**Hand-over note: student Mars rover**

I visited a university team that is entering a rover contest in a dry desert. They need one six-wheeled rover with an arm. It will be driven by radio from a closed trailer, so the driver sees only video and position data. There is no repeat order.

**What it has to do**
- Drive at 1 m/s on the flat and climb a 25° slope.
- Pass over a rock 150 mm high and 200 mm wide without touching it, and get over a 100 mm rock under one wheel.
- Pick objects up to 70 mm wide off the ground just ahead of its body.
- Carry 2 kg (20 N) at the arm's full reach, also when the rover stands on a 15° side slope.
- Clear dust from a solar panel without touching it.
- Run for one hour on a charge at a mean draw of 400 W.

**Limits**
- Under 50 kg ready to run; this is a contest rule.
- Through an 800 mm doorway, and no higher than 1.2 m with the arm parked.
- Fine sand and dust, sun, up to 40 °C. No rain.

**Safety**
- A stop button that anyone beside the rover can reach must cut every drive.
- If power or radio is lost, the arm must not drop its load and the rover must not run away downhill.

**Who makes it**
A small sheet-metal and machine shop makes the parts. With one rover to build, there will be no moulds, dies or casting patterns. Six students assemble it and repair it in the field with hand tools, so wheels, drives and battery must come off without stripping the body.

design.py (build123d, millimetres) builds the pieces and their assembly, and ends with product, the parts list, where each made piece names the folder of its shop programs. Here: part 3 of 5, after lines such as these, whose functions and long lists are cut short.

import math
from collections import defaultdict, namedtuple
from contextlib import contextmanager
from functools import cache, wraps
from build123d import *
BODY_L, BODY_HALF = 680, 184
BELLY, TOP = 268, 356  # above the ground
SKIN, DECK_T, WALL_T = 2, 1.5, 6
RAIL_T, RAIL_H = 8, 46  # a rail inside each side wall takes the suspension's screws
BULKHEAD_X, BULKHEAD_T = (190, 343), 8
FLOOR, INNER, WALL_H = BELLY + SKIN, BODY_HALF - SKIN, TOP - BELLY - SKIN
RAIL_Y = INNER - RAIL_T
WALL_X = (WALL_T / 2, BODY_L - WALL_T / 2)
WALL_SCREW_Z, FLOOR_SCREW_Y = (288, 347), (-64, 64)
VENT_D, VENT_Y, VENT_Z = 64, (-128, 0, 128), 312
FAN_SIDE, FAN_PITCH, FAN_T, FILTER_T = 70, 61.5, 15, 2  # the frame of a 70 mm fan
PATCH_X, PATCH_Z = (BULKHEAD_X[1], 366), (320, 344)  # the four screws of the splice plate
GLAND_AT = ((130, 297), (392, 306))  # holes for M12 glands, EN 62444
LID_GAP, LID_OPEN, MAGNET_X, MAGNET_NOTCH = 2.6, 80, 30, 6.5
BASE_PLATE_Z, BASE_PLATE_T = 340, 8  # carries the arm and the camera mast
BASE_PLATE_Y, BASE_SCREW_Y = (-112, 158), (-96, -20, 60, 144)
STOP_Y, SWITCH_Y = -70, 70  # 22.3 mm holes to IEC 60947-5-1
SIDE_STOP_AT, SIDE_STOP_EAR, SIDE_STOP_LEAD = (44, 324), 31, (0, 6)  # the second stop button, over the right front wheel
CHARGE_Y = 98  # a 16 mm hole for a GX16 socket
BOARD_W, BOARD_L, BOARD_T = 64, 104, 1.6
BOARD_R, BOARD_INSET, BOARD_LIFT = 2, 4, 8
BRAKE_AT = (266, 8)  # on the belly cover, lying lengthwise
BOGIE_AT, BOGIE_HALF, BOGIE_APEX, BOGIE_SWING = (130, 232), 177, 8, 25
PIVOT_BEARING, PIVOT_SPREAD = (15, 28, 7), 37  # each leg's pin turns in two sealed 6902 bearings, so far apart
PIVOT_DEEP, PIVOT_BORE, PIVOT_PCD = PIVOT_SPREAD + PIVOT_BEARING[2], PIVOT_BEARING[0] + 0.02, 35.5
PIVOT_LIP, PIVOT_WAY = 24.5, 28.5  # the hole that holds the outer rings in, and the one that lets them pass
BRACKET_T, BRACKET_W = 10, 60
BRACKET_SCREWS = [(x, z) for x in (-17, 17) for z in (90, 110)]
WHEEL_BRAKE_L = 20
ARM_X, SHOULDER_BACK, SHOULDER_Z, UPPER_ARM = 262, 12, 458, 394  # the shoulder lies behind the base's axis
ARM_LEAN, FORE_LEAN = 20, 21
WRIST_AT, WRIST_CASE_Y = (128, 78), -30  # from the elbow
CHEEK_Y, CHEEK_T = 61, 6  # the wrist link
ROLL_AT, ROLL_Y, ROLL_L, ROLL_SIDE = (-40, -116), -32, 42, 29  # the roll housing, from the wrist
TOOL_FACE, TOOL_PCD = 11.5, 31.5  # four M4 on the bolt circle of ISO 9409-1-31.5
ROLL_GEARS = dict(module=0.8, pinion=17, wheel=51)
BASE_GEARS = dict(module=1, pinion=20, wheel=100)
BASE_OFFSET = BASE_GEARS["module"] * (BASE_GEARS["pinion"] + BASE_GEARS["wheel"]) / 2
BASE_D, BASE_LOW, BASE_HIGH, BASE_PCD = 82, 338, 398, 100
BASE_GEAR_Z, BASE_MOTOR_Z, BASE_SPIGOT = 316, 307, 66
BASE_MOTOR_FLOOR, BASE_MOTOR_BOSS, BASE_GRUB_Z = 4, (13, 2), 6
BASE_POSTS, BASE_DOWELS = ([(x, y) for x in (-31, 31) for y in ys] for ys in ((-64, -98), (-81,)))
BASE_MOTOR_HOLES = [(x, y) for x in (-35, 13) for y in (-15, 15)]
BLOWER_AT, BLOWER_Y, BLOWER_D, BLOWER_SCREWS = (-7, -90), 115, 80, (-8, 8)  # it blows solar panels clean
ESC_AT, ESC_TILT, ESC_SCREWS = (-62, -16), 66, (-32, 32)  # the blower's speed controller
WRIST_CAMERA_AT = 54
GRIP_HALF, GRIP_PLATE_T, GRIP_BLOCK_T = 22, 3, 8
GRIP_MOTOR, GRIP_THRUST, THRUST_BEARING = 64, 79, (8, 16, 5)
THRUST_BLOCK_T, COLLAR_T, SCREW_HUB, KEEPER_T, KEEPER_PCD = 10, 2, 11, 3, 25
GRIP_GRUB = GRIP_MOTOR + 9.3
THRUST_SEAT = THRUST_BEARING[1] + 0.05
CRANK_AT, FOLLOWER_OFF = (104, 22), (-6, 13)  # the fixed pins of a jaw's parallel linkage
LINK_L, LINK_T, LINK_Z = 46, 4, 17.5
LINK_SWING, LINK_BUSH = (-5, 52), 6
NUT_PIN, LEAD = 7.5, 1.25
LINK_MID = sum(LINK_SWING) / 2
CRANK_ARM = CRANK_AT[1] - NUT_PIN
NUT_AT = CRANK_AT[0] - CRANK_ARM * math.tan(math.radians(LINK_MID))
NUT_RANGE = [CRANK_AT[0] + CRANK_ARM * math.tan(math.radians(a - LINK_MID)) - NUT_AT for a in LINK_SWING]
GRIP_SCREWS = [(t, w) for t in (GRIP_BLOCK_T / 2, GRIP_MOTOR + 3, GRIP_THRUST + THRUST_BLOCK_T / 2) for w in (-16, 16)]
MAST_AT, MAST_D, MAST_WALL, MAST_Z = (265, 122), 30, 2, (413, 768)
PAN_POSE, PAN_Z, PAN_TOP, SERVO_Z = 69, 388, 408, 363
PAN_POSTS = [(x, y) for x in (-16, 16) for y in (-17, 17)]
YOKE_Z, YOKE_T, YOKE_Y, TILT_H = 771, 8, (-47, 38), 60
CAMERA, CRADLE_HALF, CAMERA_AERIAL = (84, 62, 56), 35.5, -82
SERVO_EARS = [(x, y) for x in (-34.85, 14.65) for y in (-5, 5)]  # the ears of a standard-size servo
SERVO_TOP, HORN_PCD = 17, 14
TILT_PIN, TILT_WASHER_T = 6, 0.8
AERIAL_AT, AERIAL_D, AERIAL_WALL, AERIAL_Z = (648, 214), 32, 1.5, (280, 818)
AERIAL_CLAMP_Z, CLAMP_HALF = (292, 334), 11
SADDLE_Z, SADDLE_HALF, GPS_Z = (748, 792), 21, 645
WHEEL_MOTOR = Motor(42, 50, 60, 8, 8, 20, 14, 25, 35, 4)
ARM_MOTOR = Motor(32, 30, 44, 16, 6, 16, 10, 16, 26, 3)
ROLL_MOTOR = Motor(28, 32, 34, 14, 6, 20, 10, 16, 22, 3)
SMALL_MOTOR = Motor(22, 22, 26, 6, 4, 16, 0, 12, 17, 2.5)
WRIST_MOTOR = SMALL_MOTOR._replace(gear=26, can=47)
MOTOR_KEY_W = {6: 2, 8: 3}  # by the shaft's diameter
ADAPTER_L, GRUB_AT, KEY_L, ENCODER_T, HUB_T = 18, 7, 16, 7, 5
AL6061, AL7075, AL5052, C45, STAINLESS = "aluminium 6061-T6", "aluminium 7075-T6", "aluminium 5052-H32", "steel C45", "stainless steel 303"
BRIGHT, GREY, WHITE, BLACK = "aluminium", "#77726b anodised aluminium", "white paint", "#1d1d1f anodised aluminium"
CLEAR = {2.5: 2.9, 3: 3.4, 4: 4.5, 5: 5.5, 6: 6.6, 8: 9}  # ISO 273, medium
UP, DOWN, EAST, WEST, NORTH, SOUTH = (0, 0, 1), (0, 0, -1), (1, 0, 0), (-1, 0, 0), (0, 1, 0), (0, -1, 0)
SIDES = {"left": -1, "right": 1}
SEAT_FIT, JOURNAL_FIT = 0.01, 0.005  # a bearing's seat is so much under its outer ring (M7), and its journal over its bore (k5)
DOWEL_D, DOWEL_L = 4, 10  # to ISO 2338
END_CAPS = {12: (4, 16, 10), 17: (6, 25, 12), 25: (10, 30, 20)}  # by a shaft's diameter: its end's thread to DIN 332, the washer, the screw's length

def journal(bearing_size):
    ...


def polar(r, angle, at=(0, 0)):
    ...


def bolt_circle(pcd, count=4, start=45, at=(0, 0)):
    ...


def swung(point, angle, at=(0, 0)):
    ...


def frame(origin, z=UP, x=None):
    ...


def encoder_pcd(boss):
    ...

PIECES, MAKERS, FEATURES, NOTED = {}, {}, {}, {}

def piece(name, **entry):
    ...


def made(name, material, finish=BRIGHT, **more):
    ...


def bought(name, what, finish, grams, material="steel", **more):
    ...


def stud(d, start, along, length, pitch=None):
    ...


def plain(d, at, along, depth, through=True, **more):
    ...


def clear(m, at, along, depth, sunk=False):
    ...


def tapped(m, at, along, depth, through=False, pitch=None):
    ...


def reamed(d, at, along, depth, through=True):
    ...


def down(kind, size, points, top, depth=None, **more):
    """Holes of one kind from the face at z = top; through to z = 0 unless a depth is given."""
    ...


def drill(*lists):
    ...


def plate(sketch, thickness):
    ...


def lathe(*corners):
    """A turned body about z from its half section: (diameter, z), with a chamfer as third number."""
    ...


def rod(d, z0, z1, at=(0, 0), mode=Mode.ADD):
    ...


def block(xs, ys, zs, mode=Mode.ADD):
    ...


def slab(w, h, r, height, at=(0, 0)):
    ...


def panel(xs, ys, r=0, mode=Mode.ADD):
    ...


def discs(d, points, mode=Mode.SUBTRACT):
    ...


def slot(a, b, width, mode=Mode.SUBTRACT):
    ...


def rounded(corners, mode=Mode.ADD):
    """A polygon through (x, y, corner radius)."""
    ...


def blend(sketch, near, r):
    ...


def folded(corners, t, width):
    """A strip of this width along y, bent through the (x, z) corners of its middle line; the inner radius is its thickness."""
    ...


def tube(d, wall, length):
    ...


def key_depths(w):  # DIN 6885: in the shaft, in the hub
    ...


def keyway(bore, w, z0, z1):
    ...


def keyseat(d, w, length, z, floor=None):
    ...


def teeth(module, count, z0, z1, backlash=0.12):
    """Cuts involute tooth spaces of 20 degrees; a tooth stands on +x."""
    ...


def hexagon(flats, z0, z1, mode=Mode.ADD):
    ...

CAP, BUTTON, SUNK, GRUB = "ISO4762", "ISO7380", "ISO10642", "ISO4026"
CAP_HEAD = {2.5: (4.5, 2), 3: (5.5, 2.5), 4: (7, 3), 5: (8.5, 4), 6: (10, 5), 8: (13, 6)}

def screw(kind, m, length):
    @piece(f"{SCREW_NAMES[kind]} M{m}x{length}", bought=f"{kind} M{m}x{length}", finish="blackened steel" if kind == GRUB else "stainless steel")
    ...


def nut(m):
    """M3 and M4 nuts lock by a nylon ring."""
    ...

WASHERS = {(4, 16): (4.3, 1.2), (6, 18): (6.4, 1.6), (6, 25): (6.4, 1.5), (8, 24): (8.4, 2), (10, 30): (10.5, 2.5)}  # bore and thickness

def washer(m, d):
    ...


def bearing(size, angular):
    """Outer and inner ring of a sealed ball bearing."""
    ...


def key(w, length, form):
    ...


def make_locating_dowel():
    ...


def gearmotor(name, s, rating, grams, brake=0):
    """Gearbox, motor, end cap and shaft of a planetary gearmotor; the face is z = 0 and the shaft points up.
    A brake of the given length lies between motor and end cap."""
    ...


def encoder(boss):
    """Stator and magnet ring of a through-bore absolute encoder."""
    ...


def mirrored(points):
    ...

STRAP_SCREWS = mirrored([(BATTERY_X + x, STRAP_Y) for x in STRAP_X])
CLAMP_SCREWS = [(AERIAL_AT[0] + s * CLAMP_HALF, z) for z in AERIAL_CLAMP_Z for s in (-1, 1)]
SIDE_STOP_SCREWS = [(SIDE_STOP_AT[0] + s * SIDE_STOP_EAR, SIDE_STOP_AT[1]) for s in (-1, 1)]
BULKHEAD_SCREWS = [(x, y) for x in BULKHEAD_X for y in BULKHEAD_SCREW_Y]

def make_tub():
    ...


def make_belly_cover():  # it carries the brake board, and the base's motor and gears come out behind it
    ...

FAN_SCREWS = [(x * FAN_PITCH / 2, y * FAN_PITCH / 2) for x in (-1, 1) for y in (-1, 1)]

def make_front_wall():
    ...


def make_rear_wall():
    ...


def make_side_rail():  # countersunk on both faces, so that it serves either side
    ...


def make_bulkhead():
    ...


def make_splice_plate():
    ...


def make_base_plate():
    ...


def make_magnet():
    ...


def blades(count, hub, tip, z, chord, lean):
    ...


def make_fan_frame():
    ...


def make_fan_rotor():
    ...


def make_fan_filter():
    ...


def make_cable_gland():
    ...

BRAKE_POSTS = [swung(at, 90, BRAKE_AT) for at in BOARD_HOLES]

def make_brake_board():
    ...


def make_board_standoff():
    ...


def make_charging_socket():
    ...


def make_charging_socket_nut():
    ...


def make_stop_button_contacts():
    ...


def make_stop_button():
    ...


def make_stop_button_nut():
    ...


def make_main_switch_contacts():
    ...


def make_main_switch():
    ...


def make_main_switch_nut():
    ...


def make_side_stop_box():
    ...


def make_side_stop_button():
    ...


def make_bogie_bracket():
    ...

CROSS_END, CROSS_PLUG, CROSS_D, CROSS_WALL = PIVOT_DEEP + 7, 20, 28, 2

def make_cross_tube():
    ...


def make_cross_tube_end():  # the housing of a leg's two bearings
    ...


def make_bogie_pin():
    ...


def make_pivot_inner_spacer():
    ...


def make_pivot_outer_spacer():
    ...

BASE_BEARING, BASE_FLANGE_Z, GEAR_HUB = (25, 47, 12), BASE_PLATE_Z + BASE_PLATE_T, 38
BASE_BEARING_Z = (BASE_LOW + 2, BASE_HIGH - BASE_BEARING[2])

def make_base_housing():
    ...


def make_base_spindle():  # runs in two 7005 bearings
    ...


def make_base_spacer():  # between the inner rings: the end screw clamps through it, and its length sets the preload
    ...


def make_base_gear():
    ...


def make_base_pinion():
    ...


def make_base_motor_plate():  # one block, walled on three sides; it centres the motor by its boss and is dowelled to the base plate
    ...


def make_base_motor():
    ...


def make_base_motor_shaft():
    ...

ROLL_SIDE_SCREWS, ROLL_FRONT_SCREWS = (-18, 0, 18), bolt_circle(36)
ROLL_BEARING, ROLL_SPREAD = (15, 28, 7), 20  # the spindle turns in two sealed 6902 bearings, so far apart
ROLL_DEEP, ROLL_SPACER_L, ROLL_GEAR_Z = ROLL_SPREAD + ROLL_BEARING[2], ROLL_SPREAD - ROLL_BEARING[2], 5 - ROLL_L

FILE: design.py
@made("Camera plate", AL6061)
def make_camera_plate():  # it also keeps the roll bearings in
    with BuildPart() as p:
        with BuildSketch(mode=Mode.PRIVATE) as s:
            rounded([(-19, -19, 4), (19, -19, 4), (19, WRIST_CAMERA_AT + 19, 14), (-19, WRIST_CAMERA_AT + 19, 14)])
            discs(PIVOT_LIP, [(0, 0)])
            discs(12.3, [(0, WRIST_CAMERA_AT)])
        plate(s, 3)
        drill(down(clear, 3, ROLL_FRONT_SCREWS, 3))
    return p.part


@bought("Wrist camera", "bullet camera 30 mm, 12 V, with M12 neck", "black plastic", 40, "aluminium")
def make_wrist_camera():
    with BuildPart() as p:
        lathe((0, -11), (12, -11, 0.5), (12, 0), (30, 0, 1), (30, 16, 1.5), (20, 16), (18, 13), (0, 14))
        stud(12, (0, 0, 0), DOWN, 11, 1.5)
    return p.part


@made("Roll spindle", C45, "blackened steel")
def make_roll_spindle():  # runs in two 6902 bearings
    with BuildPart() as p:
        lathe((0, ROLL_GEAR_Z + 0.2), (11.99, ROLL_GEAR_Z + 0.2, 0.4), (11.99, 0.4 - ROLL_DEEP), (journal(ROLL_BEARING), 0.4 - ROLL_DEEP, 0.4),
              (journal(ROLL_BEARING), 0), (19, 0), (19, 5.5), (40, 5.5, 0.4), (40, TOOL_FACE, 0.4), (11.97, TOOL_FACE),
              (11.97, TOOL_FACE + 3, 0.5), (0, TOOL_FACE + 3))
        keyseat(12, 4, 8, ROLL_GEAR_Z + 5.2)
        drill([tapped(4, (0, 0, ROLL_GEAR_Z + 0.2), UP, 10)], [tapped(4, (*at, TOOL_FACE), DOWN, 6, True) for at in bolt_circle(TOOL_PCD)])
    return p.part


@made("Roll spacer", AL6061)
def make_roll_spacer():
    with BuildPart() as p:
        lathe((24.2, 0), (ROLL_BEARING[1] - 0.1, 0, 0.3), (ROLL_BEARING[1] - 0.1, ROLL_SPACER_L, 0.3), (24.2, ROLL_SPACER_L))
    return p.part


@made("Roll inner spacer", AL6061)
def make_roll_inner_spacer():  # the end screw clamps through it, and not through the balls
    with BuildPart() as p:
        lathe((ROLL_BEARING[0] + 0.1, 0), (19, 0, 0.2), (19, ROLL_SPACER_L, 0.2), (ROLL_BEARING[0] + 0.1, ROLL_SPACER_L, 0.3))
    return p.part


@made("Roll gear", AL7075)
def make_roll_gear():
    m, count = ROLL_GEARS["module"], ROLL_GEARS["wheel"]
    with BuildPart() as p:
        low, high = ROLL_GEAR_Z, ROLL_GEAR_Z + 6
        lathe((12, low, 0.3), (m * (count + 2), low, 0.2), (m * (count + 2), high, 0.2), (19, high), (19, -ROLL_DEEP, 0.3), (12, -ROLL_DEEP, 0.4))
        teeth(m, count, low, high)
        keyway(12, 4, low, -ROLL_DEEP)
    return p.part


@made("Roll pinion", C45, "blackened steel")
def make_roll_pinion():
    m, count = ROLL_GEARS["module"], ROLL_GEARS["pinion"]
    with BuildPart() as p:
        lathe((6.02, 7, 0.3), (m * (count + 2), 7, 0.2), (m * (count + 2), 14.5, 0.2), (11.4, 14.5), (11.4, 20.5, 0.3), (6.02, 20.5, 0.3))
        teeth(m, count, 7, 14.5)
        keyway(ROLL_MOTOR.shaft, MOTOR_KEY_W[ROLL_MOTOR.shaft], 7, 20.5)
        drill([tapped(3, (-5.7, 0, 17.5), EAST, 3, True)])
    return p.part


DUCT_SCREWS, DUCT_SCREW_Z = range(0, 181, 45), 1  # round the holder's ring


GUARD_SCREWS, GUARD_SCREW_Z = (0, 90, 180), -20  # round the duct's inlet
GUARD_SLOTS = ((40, 33), (31.5, 24.5), (23, 16))  # outer and inner radius of each ring of slots


def duct_holes(kind, d, depth, z=DUCT_SCREW_Z, angles=DUCT_SCREWS, **more):
    return [kind(3, (*polar(d / 2, a), z), (*polar(-1, a), 0), depth, **more) for a in angles]


def guard_slots(z0, z1):
    """Cuts a grille whose 7 mm slots keep fingers from the blades, 25 mm behind it."""
    with BuildSketch(Plane.XY.offset(z0), mode=Mode.PRIVATE) as s:
        for outer, inner in GUARD_SLOTS:
            Circle(outer)
            Circle(inner, mode=Mode.SUBTRACT)
        for a in (0, 60, 120):
            Rectangle(84, 2, rotation=a, mode=Mode.SUBTRACT)
    extrude(s.sketch, amount=z1 - z0, dir=UP, mode=Mode.SUBTRACT)


@made("Blower holder", "ASA", "black plastic")
def make_blower_holder():
    foot = CHEEK_Y + CHEEK_T - BLOWER_Y
    with BuildPart() as p:
        block((-14, 14), (foot, -30), (-10, 11))
        rod(BLOWER_D + 6, -10, 15)
        rod(BLOWER_D + 0.3, -10, 12.5, mode=Mode.SUBTRACT)
        guard_slots(12, 16)  # the outlet's grille
        rod(29, 12, 16, mode=Mode.SUBTRACT)  # for the motor's tail
        drill([plain(5, (x, foot, 5), NORTH, 6.3, False) for x in BLOWER_SCREWS], duct_holes(clear, BLOWER_D + 6, 3))
    return p.part


@made("Blower guard", "ASA", "black plastic")
def make_blower_guard():  # the inlet's grille, deep enough for the rotor's nose
    with BuildPart() as p:
        rod(BLOWER_D + 10, -53, -13)
        rod(BLOWER_D + 6.3, -50.5, -13, mode=Mode.SUBTRACT)
        guard_slots(-54, -50)
        drill(duct_holes(clear, BLOWER_D + 10, 2, GUARD_SCREW_Z, GUARD_SCREWS))
    return p.part


@piece("Threaded insert", bought="INSERT M4x6", finish="brass")
def make_threaded_insert():
    with BuildPart() as p:
        lathe((4, -6), (5, -6), (5, 0), (4, 0))
    return p.part


BLOWER = "electric ducted fan 76 mm with brushless motor, 24 V 150 W"


@bought("Blower duct", BLOWER, "#8c8c90 plastic", 70, "pa6")
def make_blower_duct():
    with BuildPart() as p:
        lathe((80, -32), (BLOWER_D + 6, -32, 1), (BLOWER_D + 6, -10), (BLOWER_D, -10), (BLOWER_D, 12), (76, 12), (76, -27))
        drill(duct_holes(tapped, BLOWER_D, 2, through=True), duct_holes(tapped, BLOWER_D + 6, 5, GUARD_SCREW_Z, GUARD_SCREWS, through=True))
        for a in (0, 60, 120):
            with Locations(Pos(0, 0, 3) * Rot(0, 0, a + 7.5)):
                Box(77, 1.5, 16)
        rod(28, -6, 12, mode=Mode.SUBTRACT)
    return p.part


@bought("Blower motor", BLOWER, "black plastic", 85)
def make_blower_motor():
    with BuildPart() as p:
        lathe((3.1, -10), (28, -10), (28, 21, 1.5), (0, 21), (0, 5), (3.1, 5))
    return p.part


@bought("Blower rotor", BLOWER, "black plastic", 22, "pa6")
def make_blower_rotor():
    with BuildPart() as p:
        lathe((0, -48), (12, -46), (21, -40), (26, -32), (28, -24), (28, -10.1), (3, -10.1), (3, 4.9), (0, 4.9))
        blades(6, 27, 72, -19, 18, 40)
    return p.part


ESC = "brushless speed controller 20 A, 30 V, opto-isolated input, on a heat plate, with XT60 plug"


@bought("Blower controller plate", ESC, BRIGHT, 30, "aluminium")
def make_blower_controller_plate():
    with BuildPart() as p:
        block((-39, 39), (-14, 14), (0, 3))
        block((-27, 27), (11, 14), (0, 14))
        drill(down(clear, 3, [(x, 0) for x in ESC_SCREWS], 3))
    return p.part


@bought("Blower controller", ESC, "#25382c plastic", 25, "FR4")
def make_blower_controller():
    with BuildPart() as p:
        block((-26, 26), (-14, 10.5), (3, 8))
        for x in (-2, 8, 18):
            block((x - 4, x + 4), (-10, 8), (8, 11))
    return p.part


@bought("Blower plug", ESC, "yellow plastic", 6, "pa6")
def make_blower_plug():
    with BuildPart() as p:
        block((-25, -10), (-26, 4), (8, 16))
    return p.part


# ---- Gripper; x runs along the tool and y across it
def grip_block(thick):
    with BuildSketch(mode=Mode.PRIVATE) as s:
        Rectangle(2 * GRIP_HALF, 2 * GRIP_HALF)
    plate(s, thick)
    return [tapped(3, (w, k * GRIP_HALF, thick / 2), (0, -k, 0), 6) for w in (-16, 16) for k in (-1, 1)]


@made("Gripper base", AL6061)
def make_gripper_base():
    with BuildPart() as p:
        drill(grip_block(GRIP_BLOCK_T), down(reamed, 12, [(0, 0)], GRIP_BLOCK_T), down(clear, 4, bolt_circle(TOOL_PCD), GRIP_BLOCK_T))
    return p.part


@made("Gripper motor block", AL6061)
def make_gripper_motor_block():
    with BuildPart() as p:
        drill(grip_block(6), down(reamed, SMALL_MOTOR.boss + 0.02, [(0, 0)], 6), down(clear, SMALL_MOTOR.m, bolt_circle(SMALL_MOTOR.pcd, 2, 90), 6))
    return p.part


@made("Gripper thrust block", AL6061)
def make_gripper_thrust_block():  # seat for the lead screw's collar and the F8-16M thrust bearing that takes closing
    floor = COLLAR_T + THRUST_BEARING[2]
    with BuildPart() as p:
        threads = grip_block(THRUST_BLOCK_T)
        rod(THRUST_SEAT, 0, floor, mode=Mode.SUBTRACT)
        NOTED["blank"] = p.part
        drill(threads, [clear(8, (0, 0, floor), UP, THRUST_BLOCK_T - floor)], [tapped(3, (*at, 0), UP, THRUST_BLOCK_T, True) for at in bolt_circle(KEEPER_PCD)])
    return p.part


@made("Thrust keeper", "phosphor bronze", "bronze")
def make_thrust_keeper():  # greased; the lead screw's hub runs in it, and its collar bears on it when the jaws open
    bore, d = SCREW_HUB + 0.05, KEEPER_PCD + 8
    with BuildPart() as p:
        lathe((bore, -KEEPER_T, 0.3), (d, -KEEPER_T, 0.3), (d, 0, 0.3), (bore, 0, 0.3))
        drill(down(clear, 3, bolt_circle(KEEPER_PCD), 0, KEEPER_T))
    return p.part


THRUST = "miniature thrust ball bearing F8-16M, 8 x 16 x 5"


@bought("Thrust bearing shaft ring", THRUST, "steel", 2.4, "bearing steel 100Cr6")
def make_thrust_bearing_shaft_ring():  # with the caged balls
    with BuildPart() as p:
        lathe((8.02, 0), (15.8, 0), (15.8, 3.48), (8.02, 3.48))
    return p.part


@bought("Thrust bearing housing ring", THRUST, "steel", 1.6, "bearing steel 100Cr6")
def make_thrust_bearing_housing_ring():
    with BuildPart() as p:
        lathe((8.2, 3.5), (THRUST_BEARING[1], 3.5), (THRUST_BEARING[1], THRUST_BEARING[2]), (8.2, THRUST_BEARING[2]))
    return p.part


FOLLOWER_AT = (CRANK_AT[0] + FOLLOWER_OFF[0], CRANK_AT[1] + FOLLOWER_OFF[1])


@made("Gripper plate", AL6061)
def make_gripper_plate():
    half = [(0, GRIP_HALF, 2), (80, GRIP_HALF, 8), (90, 42, 5), (103, 42, 5), (119, 12, 5)]
    with BuildPart() as p:
        with BuildSketch(mode=Mode.PRIVATE) as s:
            rounded(half + [(x, -y, r) for x, y, r in half[::-1]])
            panel((14, 56), (-14, 14), 6, Mode.SUBTRACT)
            for y in (-NUT_PIN, NUT_PIN):  # these guide the nut and end its travel
                slot((NUT_AT + NUT_RANGE[0] + 0.125, y), (NUT_AT + NUT_RANGE[1] - 0.125, y), 4.25)
        plate(s, GRIP_PLATE_T)
        drill(down(clear, 3, GRIP_SCREWS, GRIP_PLATE_T), down(reamed, 4, mirrored([CRANK_AT, FOLLOWER_AT]), GRIP_PLATE_T))
    return p.part


@made("Lead screw", STAINLESS, "stainless steel")
def make_lead_screw():  # M8
    start, end, back, front = GRIP_MOTOR + 6.5, NUT_AT + NUT_RANGE[1] + 5, GRIP_THRUST + 0.05, GRIP_THRUST + COLLAR_T
    with BuildPart() as p:
        lathe((4.02, start, 0.3), (SCREW_HUB, start, 0.4), (SCREW_HUB, back), (15.2, back, 0.2), (15.2, front, 0.2), (8, front), (8, end, 0.8), (0, end),
              (0, start + 12), (4.02, start + 12))
        stud(8, (0, 0, end), DOWN, end - GRIP_THRUST - THRUST_BLOCK_T)
        drill([tapped(3, (SCREW_HUB / 2, 0, GRIP_GRUB), WEST, 3.7, True)])
    return p.part


@made("Gripper nut", "brass C360", "brass")
def make_gripper_nut():
    with BuildPart() as p:
        block((-11.5, 11.5), (0.5 - LINK_Z, LINK_Z - 0.5), (-5, 5))
        NOTED["blank"] = p.part
        drill([tapped(8, (0, 0, 5), DOWN, 10, True)],
              [dict(reamed(3.99, (x, LINK_Z - 0.5, 0), SOUTH, 2 * LINK_Z - 1), d=3.8) for x in (-NUT_PIN, NUT_PIN)])
    return p.part


@piece("Dowel pin", bought="ISO2338 4x50", finish="steel")
def make_dowel_pin():
    with BuildPart() as p:
        lathe((0, 0), (4, 0, 0.4), (4, 50, 0.4), (0, 50))
    return p.part


@made("Gripper crank", AL7075)
def make_gripper_crank():
    way, far = -90 - LINK_MID, CRANK_ARM / math.cos(math.radians(LINK_SWING[1] - LINK_MID))
    with BuildPart() as p:
        with BuildSketch(mode=Mode.PRIVATE) as s:
            slot((0, 0), (LINK_L, 0), 10, Mode.ADD)
            slot((0, 0), polar(far, way), 10.2, Mode.ADD)
            blend(s, [(3.5, -5)], 3)
            slot(polar(CRANK_ARM - 0.3, way), polar(far + 0.2, way), 4.25)
        plate(s, LINK_T)
        drill(down(reamed, LINK_BUSH, [(0, 0)], LINK_T), down(reamed, 4, [(LINK_L, 0)], LINK_T))
    return p.part


@made("Gripper link", AL7075)
def make_gripper_link():
    with BuildPart() as p:
        with BuildSketch(mode=Mode.PRIVATE) as s:
            slot((0, 0), (LINK_L, 0), 10, Mode.ADD)
        plate(s, LINK_T)
        drill(down(reamed, LINK_BUSH, [(0, 0)], LINK_T), down(reamed, 4, [(LINK_L, 0)], LINK_T))
    return p.part


@made("Link bush", "phosphor bronze", "bronze")
def make_link_bush():
    end, seat = LINK_Z + LINK_T + 0.3, LINK_BUSH + 0.03
    with BuildPart() as p:
        lathe((4.02, -end), (seat, -end, 0.3), (seat, -LINK_Z), (7.8, -LINK_Z), (7.8, LINK_Z), (seat, LINK_Z), (seat, end, 0.3), (4.02, end))
    return p.part


def link_pin(half):
    with BuildPart() as p:
        lathe((0, -half - 1.5), (7, -half - 1.5, 0.4), (7, -half), (3.96, -half), (3.96, half + 0.1), (3.2, half + 0.1), (3.2, half + 0.9),
              (3.96, half + 0.9), (3.96, half + 5, 0.5), (0, half + 5))
    return p.part


@bought("Frame pin", "headed pin 4 x 55 with a groove for a clip, stainless", "stainless steel", 5.7)
def make_frame_pin():
    return link_pin(GRIP_HALF + GRIP_PLATE_T)


@bought("Jaw pin", "headed pin 4 x 48 with a groove for a clip, stainless", "stainless steel", 5)
def make_jaw_pin():
    return link_pin(LINK_Z + LINK_T)


@piece("E-clip", bought="DIN6799 3.2", finish="blackened steel", flexible=True)
def make_e_clip():
    with BuildPart() as p:
        lathe((3.2, 0), (7, 0), (7, 0.6), (3.2, 0.6))
        block((0, 4), (-1.4, 1.4), (0, 0.6), Mode.SUBTRACT)
    return p.part


JAW_FACE, FINGER_T, FINGER_X, FINGER_HALF, FINGER_SCREWS = -9, 6, (7, 33), 25, [(13, -10), (13, 10)]
PAD_FACE = -CRANK_AT[1] - LINK_L * math.sin(math.radians(LINK_SWING[0]))


@made("Jaw", AL6061)
def make_jaw():
    with BuildPart() as p:
        with BuildSketch(Plane.XY.offset(0.2 - LINK_Z)):
            rounded([(-4, JAW_FACE, 3), (19, JAW_FACE, 1), (19, 3, 3), (-2, 19, 4), (-13.5, 19, 4)])
        extrude(amount=2 * LINK_Z - 0.4)
        NOTED["blank"] = p.part
        drill([reamed(4, (*at, LINK_Z - 0.2), DOWN, 2 * LINK_Z - 0.4) for at in ((0, 0), FOLLOWER_OFF)],
              [tapped(3, (x, JAW_FACE, z), NORTH, 7) for x, z in FINGER_SCREWS])
    return p.part

@made("Finger", AL6061, BLACK)
def make_finger():
    with BuildPart() as p:
        with BuildSketch(mode=Mode.PRIVATE) as s:
            rounded([(FINGER_X[0], -FINGER_HALF, 2), (21, -FINGER_HALF, 0), (21, 3 - FINGER_HALF, 0), (FINGER_X[1], 3 - FINGER_HALF, 1),
                     (FINGER_X[1], FINGER_HALF - 3, 1), (21, FINGER_HALF - 3, 0), (21, FINGER_HALF, 0), (FINGER_X[0], FINGER_HALF, 2)])
        plate(s, FINGER_T)
        drill(down(clear, 3, FINGER_SCREWS, FINGER_T, sunk=True))
    return p.part


@made("Finger tip", "PETG", "#4f86b5 plastic")
def make_finger_tip():
    with BuildPart() as p:
        block((21, FINGER_X[1] + 3), (-FINGER_HALF - 0.5, FINGER_HALF + 0.5), (-3, JAW_FACE - PAD_FACE))
        chamfer(p.faces().sort_by(Axis.X)[-1].edges(), 1.5)
        block((21, FINGER_X[1] + 0.1), (2.85 - FINGER_HALF, FINGER_HALF - 2.85), (-0.15, FINGER_T + 0.05), Mode.SUBTRACT)
    return p.part


# ---- Camera mast
SERVO, PAN_BEARING = "hobby servo standard, digital, 360 deg position control, 6 V, 2 N m, with round horn", (20, 37, 9)
HORN_Z, PAN_CLAMP_Z = SERVO_Z + SERVO_TOP, SERVO_Z + SERVO_TOP + 3.4
MAST_BOLT_Z, MAST_FOOT_TOP = (MAST_Z[0] + 12, MAST_Z[1] - 12), MAST_Z[0] + 22


@bought("Servo case", SERVO, "black plastic", 58, "pa6")
def make_servo_case():
    with BuildPart() as p:
        block((-30.3, 10.1), (-10, 10), (-26.7, 10))
        fillet(p.edges().filter_by(Axis.Z), 1)
        block((-38.3, 18.1), (-10, 10), (0, 2.5))
        rod(13, 10, 11.6)
        rod(6.1, 8, 12, mode=Mode.SUBTRACT)
        drill(down(clear, 3, SERVO_EARS, 2.5))
    return p.part


@bought("Servo horn", SERVO, BRIGHT, 4, "aluminium")
def make_servo_horn():
    with BuildPart() as p:
        lathe((0, 8), (6, 8), (6, 12), (9, 12), (9, SERVO_TOP - 4), (20, SERVO_TOP - 4), (20, SERVO_TOP, 0.3), (0, SERVO_TOP))
        drill([tapped(3, (*at, SERVO_TOP), DOWN, 4, True) for at in bolt_circle(HORN_PCD, 2, 0)])
    return p.part


@made("Pan housing", AL6061, GREY)
def make_pan_housing():  # two 7904 bearings stand back to back on its land
    seat, low, high = PAN_BEARING[1] - SEAT_FIT, PAN_Z + PAN_BEARING[2], PAN_TOP - PAN_BEARING[2]
    with BuildPart() as p:
        lathe((seat, PAN_Z, 0.4), (56, PAN_Z, 0.6), (56, PAN_TOP, 0.6), (seat, PAN_TOP, 0.4), (seat, high), (32, high), (32, low), (seat, low))
        drill(down(clear, 4, PAN_POSTS, PAN_TOP, PAN_TOP - PAN_Z))
    return p.part


@made("Pan spacer", AL6061)
def make_pan_spacer():  # between the inner rings; its length sets the preload
    bore, low, high = PAN_BEARING[0] + 0.1, PAN_Z + PAN_BEARING[2], PAN_TOP - PAN_BEARING[2]
    with BuildPart() as p:
        lathe((bore, low), (25, low, 0.2), (25, high, 0.2), (bore, high))
    return p.part


@made("Pan clamp", AL6061)
def make_pan_clamp():  # draws the inner rings against the foot's shoulder, and holds the mast down
    with BuildPart() as p:
        lathe((0, PAN_CLAMP_Z), (25, PAN_CLAMP_Z, 0.4), (25, PAN_Z, 0.3), (0, PAN_Z))
        drill(down(clear, 3, bolt_circle(HORN_PCD, 2, 90), PAN_Z, PAN_Z - PAN_CLAMP_Z))
    return p.part


@made("Pan coupling", AL7075)
def make_pan_coupling():  # an Oldham disc: two screw heads of the horn and two of the clamp slide in its slots, so the servo feels torque only
    with BuildPart() as p:
        with BuildSketch(mode=Mode.PRIVATE) as s:
            Circle(12)
            for a in range(0, 360, 90):
                slot(polar(HORN_PCD / 2 - 0.6, a), polar(14, a), CAP_HEAD[3][0] + 0.1)
        plate(s, 3)
    return p.part


def cross_bolt_hole(d, z):
    return [clear(4, (0, d / 2, z), SOUTH, d)]


@made("Mast foot", AL6061)
def make_mast_foot():  # runs in two 7904 bearings
    low, plug, top = PAN_Z + 0.5, MAST_D - 2 * MAST_WALL - 0.2, MAST_FOOT_TOP
    with BuildPart() as p:
        lathe((0, low), (journal(PAN_BEARING), low, 0.6), (journal(PAN_BEARING), PAN_TOP), (25, PAN_TOP), (25, PAN_TOP + 1),
              (MAST_D + 2, PAN_TOP + 1, 0.4), (MAST_D + 2, MAST_Z[0], 0.4), (plug, MAST_Z[0]), (plug, top, 0.8), (0, top))
        drill([tapped(3, (*at, low), UP, 9) for at in bolt_circle(HORN_PCD, 2, 90)], cross_bolt_hole(plug, MAST_BOLT_Z[0]))
    return p.part


@made("Camera mast", AL6061)
def make_camera_mast():
    with BuildPart() as p:
        tube(MAST_D, MAST_WALL, MAST_Z[1] - MAST_Z[0])
        drill(*(cross_bolt_hole(MAST_D, z - MAST_Z[0]) for z in MAST_BOLT_Z))
    return p.part


YOKE_SCREWS = [(-8, 0), (8, 0)]


@made("Mast head", AL6061)
def make_mast_head():
    plug = MAST_D - 2 * MAST_WALL - 0.2
    with BuildPart() as p:
        lathe((0, MAST_Z[1] - 22), (plug, MAST_Z[1] - 22, 0.8), (plug, MAST_Z[1]), (MAST_D + 2, MAST_Z[1], 0.4), (MAST_D + 2, YOKE_Z, 0.4),
              (0, YOKE_Z))
        drill(down(tapped, 4, YOKE_SCREWS, YOKE_Z, 9), cross_bolt_hole(plug, MAST_BOLT_Z[1]))
    return p.part


@made("Yoke base", AL6061)
def make_yoke_base():
    with BuildPart() as p:
        with BuildSketch(mode=Mode.PRIVATE) as s:
            panel((-16, 16), YOKE_Y)
            slot((0, 0), (CAMERA_AERIAL, 0), 16, Mode.ADD)
        plate(s, YOKE_T)
        drill(down(clear, 4, YOKE_SCREWS, YOKE_T, sunk=True), down(tapped, 6, [(CAMERA_AERIAL, 0)], YOKE_T),
              [tapped(4, (x, y, YOKE_T / 2), way, 9) for x in (-9, 9) for y, way in zip(YOKE_Y, (NORTH, SOUTH))])
    return p.part


YOKE_SIDE_SCREWS = [(-9, YOKE_T / 2), (9, YOKE_T / 2)]


@made("Yoke servo side", AL6061)
def make_yoke_servo_side():
    with BuildPart() as p:
        with BuildSketch(mode=Mode.PRIVATE) as s:
            panel((-16, 16), (-2, TILT_H + 21), 2)
            panel((-10.3, 10.3), (TILT_H - 30.6, TILT_H + 10.4), 0.5, Mode.SUBTRACT)
        plate(s, 3)
        drill(down(clear, 4, YOKE_SIDE_SCREWS, 3), down(tapped, 3, [swung(at, 90, (0, TILT_H)) for at in SERVO_EARS], 3))
    return p.part


@made("Yoke pivot side", AL6061, GREY)
def make_yoke_pivot_side():
    with BuildPart() as p:
        with BuildSketch(mode=Mode.PRIVATE) as s:
            panel((-16, 16), (-2, TILT_H + 21), 2)
        plate(s, 3)
        drill(down(clear, 4, YOKE_SIDE_SCREWS, 3), down(reamed, TILT_PIN + 0.02, [(0, TILT_H)], 3))
    return p.part


CRADLE_T, CRADLE_SCREWS = 2, [(-18, 0), (18, 0)]


@made("Camera cradle", AL5052)
def make_camera_cradle():
    side, top = CRADLE_HALF - CRADLE_T / 2, CAMERA[2] / 2 + CRADLE_T / 2
    with BuildPart() as p:
        folded([(-side, -16), (-side, top), (side, top), (side, -16)], CRADLE_T, 32)
        drill(down(clear, 4, CRADLE_SCREWS, top + CRADLE_T / 2, CRADLE_T),
              [clear(3, (CRADLE_HALF, y, 0), WEST, CRADLE_T) for y in (-HORN_PCD / 2, HORN_PCD / 2)],
              [plain(d, (-CRADLE_HALF, y, 0), EAST, CRADLE_T) for d, y in ((5.4, 0), (3.4, -HORN_PCD / 2), (3.4, HORN_PCD / 2))])
    return p.part


@piece("Clinch nut", bought="CLINCH M4", finish="zinc steel")
def make_clinch_nut():
    with BuildPart() as p:
        lathe((4, -0.9), (5.4, -0.9), (5.4, 0), (7.9, 0), (7.9, 2), (4, 2))
    return p.part


@piece("Tilt washer", bought="ISO7089 M4", finish="stainless steel")
def make_tilt_washer():  # bridges the clinch nut's hole, as the seat of the pivot's shoulder
    with BuildPart() as p:
        lathe((4.3, 0), (9, 0), (9, TILT_WASHER_T), (4.3, TILT_WASHER_T))
    return p.part


@bought("Tilt pivot", "ground pivot bolt, 6 mm journal 6 long, M4", "blackened steel", 4)
def make_tilt_pivot():
    with BuildPart() as p:
        lathe((0, -4.8), (4, -4.8, 0.4), (4, 0), (TILT_PIN - 0.02, 0), (TILT_PIN - 0.02, 6), (10, 6), (10, 10, 0.4), (0, 10))
        hexagon(3, 7.5, 10, Mode.SUBTRACT)
        stud(4, (0, 0, 0), DOWN, 4.8)
    return p.part


MAST_CAMERA = "zoom camera with video transmitter, 12 V 5 W, 84 x 62 x 56"
CAMERA_KEYS, CAMERA_JACKS = [(-6, 7), *bolt_circle(18, at=(-6, 7))], [(19, 13), (22, -12)]  # on its rear face: menu keys; aerial and supply


@bought("Mast camera", MAST_CAMERA, "#a4abb0 paint", 260, "aluminium")
def make_mast_camera():
    with BuildPart() as p:
        Box(CAMERA[1], CAMERA[0], CAMERA[2])
        fillet(p.edges().filter_by(Axis.Y), 4)
        with Locations(Pos(0, CAMERA[0] / 2, 0) * Rot(90, 0, 0)):
            Cylinder(20, 8, mode=Mode.SUBTRACT)
        with BuildSketch(Plane.XZ.offset(CAMERA[0] / 2 - 6)):  # the seam of the rear cover
            RectangleRounded(CAMERA[1] + 2, CAMERA[2] + 2, 4)
            RectangleRounded(CAMERA[1] - 1.2, CAMERA[2] - 1.2, 3.4, mode=Mode.SUBTRACT)
        extrude(amount=1, mode=Mode.SUBTRACT)
        block((-18, 14), (-CAMERA[0] / 2 - 4, -CAMERA[0] / 2), (-22, -13))  # terminal strip
        for places, d, proud in ((CAMERA_KEYS, 4.5, 1.5), (CAMERA_JACKS, 9, 9)):
            with BuildSketch(Plane.XZ.offset(CAMERA[0] / 2)):
                discs(d, places, Mode.ADD)
            extrude(amount=proud)
        drill(down(tapped, 4, CRADLE_SCREWS, CAMERA[2] / 2, 7))
    return p.part


@bought("Mast camera lens", MAST_CAMERA, "black plastic", 15, "glass")
def make_mast_camera_lens():
    with BuildPart() as p:
        lathe((0, -4), (40, -4), (40, 4, 1), (32, 4), (30, 1), (0, 2))
    return p.part


def whip(steps, lean=0):
    """An aerial on an M6 stud: its diameters along its length, above a knuckle at which it may lean."""
    with BuildPart() as rod_:
        lathe((0, 0), *steps, (0, steps[-1][1]))
    with BuildPart() as p:
        lathe((0, -7), (6, -7, 0.5), (6, 0), (max(steps[0][0] + 1, 9), 0), (max(steps[0][0] + 1, 9), 14, 1), (0, 14))
        add(rod_.part.rotate(Axis.Y, lean).translate((0, 0, 11)))
        stud(6, (0, 0, 0), DOWN, 7)
    return p.part


@bought("Camera aerial", "whip aerial 1.2 GHz, 185 long, M6 stud", "black plastic", 22, "pvc")
def make_camera_aerial():
    return whip([(11, 0), (11, 70), (7, 100), (5.5, 174)])


@bought("Data aerial", "hinged whip aerial 2.4 GHz, 155 long, M6 stud", "black plastic", 22, "pvc")
def make_data_aerial():
    return whip([(11, 0), (11, 70), (8, 100), (6, 145)], 7)


@bought("Control aerial", "whip aerial 433 MHz, 170 long, M6 stud", "black plastic", 40, "pvc")
def make_control_aerial():
    return whip([(13, 0), (13, 104), (9, 110), (9, 148), (11, 150), (11, 157)])


@bought("Telemetry aerial", "wire whip aerial 868 MHz, 135 long, M6 stud", "blackened steel", 8)
def make_telemetry_aerial():
    return whip([(5, 0), (5, 14), (2, 18), (2, 122), (3.5, 123), (3.5, 128)], 12)


# ---- Aerial mast
@made("Aerial mast", AL6061, WHITE)
def make_aerial_mast():
    with BuildPart() as p:
        tube(AERIAL_D, AERIAL_WALL, AERIAL_Z[1] - AERIAL_Z[0])
        drill([clear(4, (-AERIAL_D / 2, 0, z - AERIAL_Z[0]), EAST, AERIAL_D) for z in SADDLE_Z],
              [plain(d, (s * AERIAL_D / 2, 0, GPS_Z - AERIAL_Z[0]), (-s, 0, 0), AERIAL_WALL + 0.6) for s, d in ((-1, CLEAR[4]), (1, 8))])  # the receiver's screw goes in through the larger hole
    return p.part


@bought("Tube plug", f"ribbed end plug for a {AERIAL_D} mm tube", "white plastic", 3, "ldpe")
def make_tube_plug():
    bore = AERIAL_D - 2 * AERIAL_WALL + 0.08
    with BuildPart() as p:
        lathe((0, 0), (bore - 3, 0), (bore - 3, -10), (bore, -10, 0.8), (bore, 0), (AERIAL_D, 0), (AERIAL_D, 3, 1), (0, 3))
    return p.part


@made("Mast clamp", AL6061)
def make_mast_clamp():
    foot = BODY_HALF - AERIAL_AT[1]
    with BuildPart() as p:
        with BuildSketch(mode=Mode.PRIVATE) as s:
            rounded([(-17, foot, 1), (17, foot, 1), (22, -8, 10), (22, 23, 20), (-22, 23, 20), (-22, -8, 10)])
            discs(AERIAL_D + 0.3, [(0, 0)])
        plate(s, 12)
        drill([tapped(5, (x, foot, 6), NORTH, 11) for x in (-CLAMP_HALF, CLAMP_HALF)], [tapped(6, (0, 23, 6), SOUTH, 7.2, True)])
    return p.part


@made("Radio saddle", AL6061)
def make_radio_saddle():
    with BuildPart() as p:
        with BuildSketch(mode=Mode.PRIVATE) as s:
            RectangleRounded(2 * SADDLE_HALF, 2 * SADDLE_HALF, 4)
            discs(AERIAL_D + 0.3, [(0, 0)])
        plate(s, 12)
        drill([clear(4, (-SADDLE_HALF, 0, 6), EAST, 2 * SADDLE_HALF)])
    return p.part


DATA_RADIO, CONTROL_RADIO = ((-SADDLE_HALF - 22, -SADDLE_HALF), (-40, 20), (722, 808)), ((SADDLE_HALF, SADDLE_HALF + 20), (-24, 30), (734, 832))
DATA_JACK, CONTROL_JACKS, CONTROL_PLUG = (-SADDLE_HALF - 11, 11), [(SADDLE_HALF + 10, 19), (SADDLE_HALF + 10, -15)], (SADDLE_HALF + 10, 0)
DATA_PLUG, XT30_NOSE = (-SADDLE_HALF - 7, -32), (10, 5, 6)  # the data radio's supply comes in from below


@bought("Data radio", "radio modem 2.4 GHz, 12 V 4 W, 60 x 86 x 22", "#17120f paint", 170, "aluminium")
def make_data_radio():
    (front, back), ys, (low, high) = DATA_RADIO
    with BuildPart() as p:
        block(*DATA_RADIO)
        for z in range(low + 14, high - 10, 6):  # cooling ribs on its narrow sides
            for y in ys:
                block((front + 3, back - 3), (y - 1.5, y + 1.5), (z, z + 2.5), Mode.SUBTRACT)
        with Locations((*DATA_PLUG, low + XT30_NOSE[2] / 2)):
            Box(*XT30_NOSE, mode=Mode.SUBTRACT)
        drill([clear(4, (front, 0, z), EAST, back - front) for z in SADDLE_Z], down(tapped, 6, [DATA_JACK], high, 8))
    return p.part


@bought("Radio supply plug", "XT30 plug, 15 A, with hood", "yellow plastic", 3, "pa6")
def make_radio_supply_plug():
    with BuildPart() as p:
        Box(*XT30_NOSE, align=(Align.CENTER, Align.CENTER, Align.MIN))
        slab(12, 7, 1.5, -18)
    return p.part


@bought("Control radio", "radio modem 433 and 868 MHz, 12 V 6 W, 54 x 98 x 20", "#6d7078 paint", 230, "aluminium")
def make_control_radio():
    (front, back), _, (low, high) = CONTROL_RADIO
    with BuildPart() as p:
        block(*CONTROL_RADIO)
        fillet(p.edges().filter_by(Axis.X), 4)
        drill([tapped(4, (front, 0, z), EAST, 9) for z in SADDLE_Z], down(tapped, 6, CONTROL_JACKS, high, 8))
    return p.part


@bought("Radio plug", "radio modem 433 and 868 MHz, 12 V 6 W, 54 x 98 x 20", "black plastic", 14, "pa6")
def make_radio_plug():
    with BuildPart() as p:
        lathe((0, -28), (11, -28), (20, -20), (20, 0, 1), (0, 0))
    return p.part


@bought("Satellite receiver", "GPS receiver puck 38 mm, 5 V", "black plastic", 45, "abs")
def make_satellite_receiver():
    with BuildPart() as p:
        lathe((0, 0), (38, 0, 1), (38, 10), (30, 15), (0, 16))
        drill([tapped(4, (0, 0, 0), UP, 9)])
    return p.part


# ---- Assembly. Each step places its copies, gives them to a body and notes the way they come in.
PLACES, BODIES, STEPS = defaultdict(list), defaultdict(list), [[]]
JOINS, JOINTS, STOPS, LOOPS, COUPLES, SPRINGS, DRIVES, ROLLING = ([] for _ in range(8))
HOME, FLIPPED, CHASSIS = Location(), Rot(180, 0, 0), "chassis"


def point(place, at=(0, 0, 0)):
    return [round(v, 4) for v in (place * Pos(at)).position]


def heading(place, way=UP):
    return [round(v, 6) for v in (place * Pos(way)).position - place.position]


def copy(maker, place, body):
    PLACES[maker.name].append(place)
    BODIES[body].append(f"{maker.name}-{len(PLACES[maker.name])}")
    return BODIES[body][-1]


def step(copies, place, way, travel, **more):
    """way: a direction in the frame of place, or a list of moves from the place outward."""
    comes = {"path": [heading(place, move) for move in way]} if isinstance(way, list) else {"from": heading(place, way), "travel": travel}
    STEPS[-1].append({"put": copies, **(comes | more if STEPS[-1] else {})})
    return copies


def put(maker, place, body=CHASSIS, way=UP, travel=40, **more):
    return step([copy(maker, place, body)], place, way, travel, **more)[0]


def put_all(maker, places, body=CHASSIS, way=UP, travel=40):
    return step([copy(maker, place, body) for place in places], places[0], way, travel)


def put_unit(parts, place, way=UP, travel=40):
    """The parts of one bought unit: (maker, body), with a place of its own as third item."""
    return step([copy(maker, own[0] if own else place, body) for maker, body, *own in parts], place, way, travel)


@contextmanager
def group(name, place=HOME, way=UP, travel=40, **more):
    STEPS.append([])
    yield
    steps = STEPS.pop()
    STEPS[-1].append({"group": name, "steps": steps})
    step([f"@{name}"], place, way, travel, **more)


def spots(place, points, z, way=UP):
    return [place * frame((*at, z), way) for at in points]


def screws(kind, m, length, place, points=((0, 0),), z=0, body=CHASSIS, way=UP, path=None):
    """Screws whose heads bear on the level z of place; path: their way out, in their own frame, where it isn't straight."""
    return put_all(screw(kind, m, length), spots(place, points, z, way), body, path or UP, length + 2)


def nuts(m, place, points=((0, 0),), z=0, body=CHASSIS, way=DOWN):
    return put_all(nut(m), spots(place, points, z, way), body, UP, 12)


def dowels(holder, place, points, z, body=CHASSIS, way=UP):
    """Dowels that are pressed into holder until their outer ends lie at the level z of place."""
    pins = put_all(make_locating_dowel, [at * Pos(0, 0, -DOWEL_L) for at in spots(place, points, z, way)], body, UP, DOWEL_L + 2)
    join("press", *((holder, pin) for pin in pins))


def end_cap(m, d, length, place, z, body=CHASSIS, way=UP):
    """A large washer and its screw on the end of a shaft or pin."""
    seat = place * frame((0, 0, z), way)
    put(washer(m, d), seat, body, UP, 5)
    return screws(BUTTON, m, length, seat, z=WASHERS[m, d][1], body=body)


def set_screw(m, length, place, tip, z, body):
    return put(screw(GRUB, m, length), place * frame((tip + length, 0, z), EAST), body, UP, 22)


def put_bearing(size, place, fixed, moving, way=UP, travel=30, angular=False):
    return put_unit(list(zip(bearing(size, angular), (fixed, moving))), place, way, travel)


def put_key(d, w, length, place, z, body, way=EAST, form="A"):
    return put(key(w, length, form), place * Pos(d / 2 - key_depths(w)[0], 0, z), body, way, 20)


def put_motor(makers, place, fixed, moving, shaft=None, travel=30):
    gearbox, *_, out = put_unit([*((maker, fixed) for maker in makers[:-1]), (makers[-1], moving, shaft or place)], place, DOWN, travel)
    return [gearbox, out]


def join(kind, *pairs):
    JOINS.extend([a, b, kind] for a, b in pairs)


def joint(name, on, moves, place, span=None, kind="hinge", axis=UP, **more):
    JOINTS.append({"name": name, "type": kind, "on": on, "moves": moves, "at": point(place), "axis": heading(place, axis),
                   **({"range": [round(v, 3) for v in span]} if span else {}), **more})


def loop(a, b, place, axis=UP, **more):
    LOOPS.append({"between": [a, b], "at": point(place), "axis": heading(place, axis), **more})


def drive(name, by, rated, peak, speed, **more):
    DRIVES.append({"joint": name, "by": by, "rated": rated, "peak": peak, "speed": speed, **more})


def gearing(name, rotor, fixed, place, ratio, between):
    joint(rotor, fixed, rotor, place)
    COUPLES.append({"follows": rotor, "drive": name, "ratio": ratio, "between": between})


def outward(s, at=(0, 0), y=0):
    """z points out of the side s and y up."""
    return frame((at[0], s * y, at[1]), (0, s, 0), (-s, 0, 0))


def side_plate(s, at, y, thickness):
    return frame((at[0], -y if s < 0 else y + thickness, at[1]), SOUTH)


def wall_screws(kind, m, length, s, points, y):
    return put_all(screw(kind, m, length), [outward(s, at, y) for at in points], travel=length + 2)


def across(link, x, y=0):
    """The frame of a block that stands between the plates of a link."""
    return link * frame((x, y, 0), EAST, DOWN)


ARM_BASE = Pos(ARM_X, 0, 0)
SHOULDER_CASE = frame((ARM_X + SHOULDER_BACK, 0, SHOULDER_Z), SOUTH, UP)
UPPER = SHOULDER_CASE * Rot(0, 0, ARM_LEAN)
ELBOW_CASE = UPPER * frame((UPPER_ARM, 0, 0), DOWN, WEST)
FORE = ELBOW_CASE * Rot(0, 0, ARM_LEAN + FORE_LEAN)
WRIST_CASE = FORE * frame((*WRIST_AT, WRIST_CASE_Y), DOWN, WEST)
HAND = WRIST_CASE * Pos(0, 0, WRIST_CASE_Y) * Rot(0, 0, FORE_LEAN - 90)
ROLL = HAND * frame((*ROLL_AT, -ROLL_Y), WEST, DOWN)
TOOL = ROLL * frame((0, 0, TOOL_FACE), SOUTH, UP)
BLOWER_FRAME = HAND * frame((*BLOWER_AT, BLOWER_Y), NORTH, WEST)
ESC_FRAME = HAND * Pos(*ESC_AT, CHEEK_Y + CHEEK_T) * Rot(0, 0, ESC_TILT)
PAN = Pos(*MAST_AT, 0) * Rot(0, 0, 180 + PAN_POSE)
CRADLE = PAN * frame((0, 0, YOKE_Z + TILT_H), UP, SOUTH)
AERIALS = Pos(*AERIAL_AT, 0)

WHEEL_GEARMOTOR = gearmotor("Wheel", WHEEL_MOTOR, "100 W, 61:1, 110 rpm, 7 N m, with spring-applied brake 0.2 N m, 5 W", 720, WHEEL_BRAKE_L)
SHOULDER_GEARMOTOR = gearmotor("Shoulder", ARM_MOTOR, "50 W, 79:1, 77 rpm, 3.4 N m", 340)
ELBOW_GEARMOTOR = gearmotor("Elbow", ARM_MOTOR, "50 W, 51:1, 118 rpm, 2.1 N m", 340)
WRIST_GEARMOTOR = gearmotor("Wrist", WRIST_MOTOR, "20 W, 44:1, 200 rpm, 0.6 N m", 175)
SMALL_GEARMOTOR = gearmotor("Small", SMALL_MOTOR, "7 W, 128:1, 76 rpm, 0.6 N m", 110)
ROLL_GEARMOTOR = gearmotor("Roll", ROLL_MOTOR, "10 W, 189:1, 30 rpm, 1.2 N m", 200)


def fit_encoder(boss, place, fixed, moving):
    stator, ring = put_unit(list(zip(encoder(boss), (fixed, moving))), place, UP, 50)
    screws(BUTTON, 3, 10, place, bolt_circle(encoder_pcd(boss), 2, 90), ENCODER_T, fixed)
    return ring


def fit_arm_base():
    housing = put(make_base_housing, ARM_BASE)
    lower = put_bearing(BASE_BEARING, ARM_BASE * Pos(0, 0, BASE_BEARING_Z[0]), CHASSIS, "turret", DOWN, angular=True)
    put(make_base_spacer, ARM_BASE, "turret", UP, 60)
    upper = put_bearing(BASE_BEARING, ARM_BASE * Pos(0, 0, BASE_BEARING_Z[1]), CHASSIS, "turret", angular=True)
    put(make_base_plate, Pos(0, 0, BASE_PLATE_Z), way=DOWN)
    screws(CAP, 6, 14, ARM_BASE, bolt_circle(BASE_PCD, 6, 0), BASE_PLATE_Z, way=DOWN)
    spindle = put(make_base_spindle, ARM_BASE, "turret", UP, 100)
    ring = fit_encoder(GEAR_HUB, ARM_BASE * frame((0, 0, BASE_LOW), DOWN, NORTH), CHASSIS, "turret")
    put_key(BASE_BEARING[0], 6, KEY_L, ARM_BASE, BASE_GEAR_Z + 11, "turret", [(4, 0, 0), (0, 0, -30)])
    gear = put(make_base_gear, ARM_BASE, "turret", DOWN)
    end_cap(*END_CAPS[BASE_BEARING[0]], ARM_BASE, BASE_GEAR_Z, "turret", DOWN)
    face = ARM_BASE * frame((0, -BASE_OFFSET, BASE_MOTOR_Z), UP, NORTH)
    shaft = face * Rot(0, 0, 180 - 180 / BASE_GEARS["pinion"])
    with group("base drive", way=DOWN):
        motor = put_unit([(make_base_motor, CHASSIS), (make_base_motor_shaft, "base pinion", shaft)], face)
        bracket = put(make_base_motor_plate, ARM_BASE * Pos(0, 0, BASE_MOTOR_Z))
        dowels(bracket, ARM_BASE, BASE_DOWELS, BASE_PLATE_Z + DOWEL_L / 2)
        screws(BUTTON, 4, 10, face, BASE_MOTOR_HOLES, BASE_MOTOR_FLOOR)
        pinion = put(make_base_pinion, shaft, "base pinion")
        set_screw(3, 4, shaft * Rot(0, 0, 180), 4, BASE_GRUB_Z, "base pinion")
    screws(CAP, 5, 40, ARM_BASE, BASE_POSTS, BASE_MOTOR_Z, way=DOWN)
    join("press", (housing, lower[0]), (housing, upper[0]), (spindle, lower[1]), (spindle, upper[1]))
    join("glue", (gear, ring))
    joint("base", CHASSIS, "turret", ARM_BASE * Pos(0, 0, BASE_HIGH), (-170, 170))
    gearing("base", "base pinion", CHASSIS, shaft, -BASE_GEARS["wheel"] / BASE_GEARS["pinion"], [pinion, gear])
    drive("base", motor, 16, 30, 12, brake=True)  # the gearmotor's worm locks itself, and there is no brake besides


def fit_cross_tube(maker, at, face):
    pipe = put(maker, outward(1, at, CROSS_END - face))
    for s in (-1, 1):
        join("glue", (pipe, put(make_cross_tube_end, outward(-s, at, -face), way=DOWN)))


def fit_pivot(maker, s, at, face, leg):
    """A leg's pin with its bearings and spacers, built on the bench and slid into the housing."""
    axis, wide = outward(s, at), PIVOT_BEARING[2]
    with group(f"{leg} pivot", axis, travel=90):
        pin = put(maker, axis, leg)
        first = put_bearing(PIVOT_BEARING, axis * Pos(0, 0, face - PIVOT_DEEP), CHASSIS, leg, UP, 80)
        for spacer, body in ((make_pivot_inner_spacer, leg), (make_pivot_outer_spacer, CHASSIS)):
            put(spacer, axis * Pos(0, 0, face - PIVOT_SPREAD), body, UP, 80)
        second = put_bearing(PIVOT_BEARING, axis * Pos(0, 0, face - wide), CHASSIS, leg, UP, 45)
    join("press", (pin, first[1]), (pin, second[1]))


def fit_bogie_carrier():
    with group("bogie carrier", way=DOWN, travel=100):
        fit_cross_tube(make_cross_tube, BOGIE_AT, BODY_HALF)
        for side, s in SIDES.items():
            fit_pivot(make_bogie_pin, s, BOGIE_AT, BODY_HALF, f"{side} bogie")
            put(make_bogie_bracket, outward(s, BOGIE_AT, BODY_HALF))
            screws(SUNK, 4, 20, outward(s, BOGIE_AT), bolt_circle(PIVOT_PCD), BODY_HALF + BRACKET_T)
    for s in (-1, 1):
        screws(SUNK, 5, 20, outward(s, BOGIE_AT), BRACKET_SCREWS, BODY_HALF + BRACKET_T)


def fit_body():
    tub = put(make_tub, frame((BODY_L / 2, 0, BELLY), UP, NORTH))
    join("press", *((tub, nut_) for nut_ in put_all(make_clinch_nut, spots(HOME, STRAP_SCREWS, BELLY, DOWN))))
    with group("inner frame", travel=120):
        fit_arm_base()
        for x, s in zip(BULKHEAD_X, (-1, 1)):
            face = frame((x - BULKHEAD_T / 2, 0, FLOOR), EAST)
            put(make_bulkhead, face, way=(0, 0, s))
            screws(CAP, 4, 16, face, [(y, BASE_PLATE_Z + BASE_PLATE_T / 2 - FLOOR) for y in BASE_SCREW_Y], BULKHEAD_T * (s > 0), way=(0, 0, s))
        for s in (-1, 1):
            rail = put(make_side_rail, side_plate(s, (0, TOP - RAIL_H), RAIL_Y, RAIL_T), way=(0, 0, -s))
            wall_screws(SUNK, 4, 16, s, [(BULKHEAD_X[0], z) for z in PATCH_Z], INNER)
            join("glue", (rail, put(make_magnet, Pos(MAGNET_X, s * (INNER - RAIL_T / 2), TOP - MAGNET_NOTCH))))
    with group("belly cover", way=DOWN):
        under = Pos(0, 0, BELLY - SKIN)
        cover = put(make_belly_cover, under)
        join("press", *((cover, post) for post in put_all(make_board_standoff, spots(under, BRAKE_POSTS, 0), way=DOWN)))
        put(make_brake_board, under * Pos(*BRAKE_AT, BOARD_LIFT) * Rot(0, 0, 90))
        screws(BUTTON, 3, 6, under, BRAKE_POSTS, BOARD_LIFT + BOARD_T)
    screws(BUTTON, 4, 12, HOME, BULKHEAD_SCREWS, BELLY - SKIN, way=DOWN)
    fit_bogie_carrier()
    for s in (-1, 1):
        put(make_splice_plate, side_plate(s, (0, 0), BODY_HALF, 4), way=(0, 0, -s))
        for x, length in zip(PATCH_X, (22, 14)):
            wall_screws(BUTTON, 4, length, s, [(x, z) for z in PATCH_Z], BODY_HALF + 4)
        for at in GLAND_AT:
            put(make_cable_gland, outward(s, at, BODY_HALF))
            nuts(12, outward(s, at), z=INNER)
    for z, wall in zip(AERIAL_CLAMP_Z, (INNER, RAIL_Y)):
        put(make_mast_clamp, AERIALS * Pos(0, 0, z - 6), way=NORTH)
        screws(CAP, 5, BODY_HALF - wall + 10, outward(1), [(-x, h) for x, h in CLAMP_SCREWS if h == z], wall, way=DOWN)
    put_unit([(make_side_stop_box, CHASSIS), (make_side_stop_button, CHASSIS)], outward(1, SIDE_STOP_AT, BODY_HALF))
    wall_screws(BUTTON, 4, 14, 1, SIDE_STOP_SCREWS, BODY_HALF + 4)
    front, rear = frame((WALL_T, 0, FLOOR), WEST, SOUTH), frame((BODY_L - WALL_T, 0, FLOOR), EAST)
    with group("front end", front, travel=60):
        put(make_front_wall, front)
        for k, y in enumerate(VENT_Y, 1):
            vent, name = frame((WALL_T, y, VENT_Z), EAST), f"fan {k}"
            put(make_fan_filter, vent)
            fan = put_unit([(make_fan_frame, CHASSIS), (make_fan_rotor, name)], vent * Pos(0, 0, FILTER_T))
            screws(SUNK, 3, 30, vent, FAN_SCREWS, -WALL_T, way=DOWN)
            nuts(3, vent, FAN_SCREWS, FILTER_T + FAN_T, way=UP)
            joint(name, CHASSIS, name, vent * Pos(0, 0, FILTER_T + FAN_T / 2))
            drive(name, fan, 0.004, 0.008, 18000)
    with group("rear end", rear, travel=80):
        put(make_rear_wall, rear)
        for y, (head, ring, contacts) in ((STOP_Y, (make_stop_button, make_stop_button_nut, make_stop_button_contacts)),
                                          (SWITCH_Y, (make_main_switch, make_main_switch_nut, make_main_switch_contacts))):
            face = frame((BODY_L, y, VENT_Z), EAST)
            put(head, face)
            put(ring, face, way=DOWN)
            put(contacts, face, way=DOWN)
        face = frame((BODY_L, CHARGE_Y, VENT_Z), EAST)
        put(make_charging_socket, face)
        put(make_charging_socket_nut, face, way=DOWN)
    for s in (-1, 1):
        wall_screws(BUTTON, 3, 8, s, [(x, z) for x in WALL_X for z in WALL_SCREW_Z], BODY_HALF)
    screws(BUTTON, 3, 8, HOME, [(x, y) for x in WALL_X for y in FLOOR_SCREW_Y], BELLY, way=DOWN)
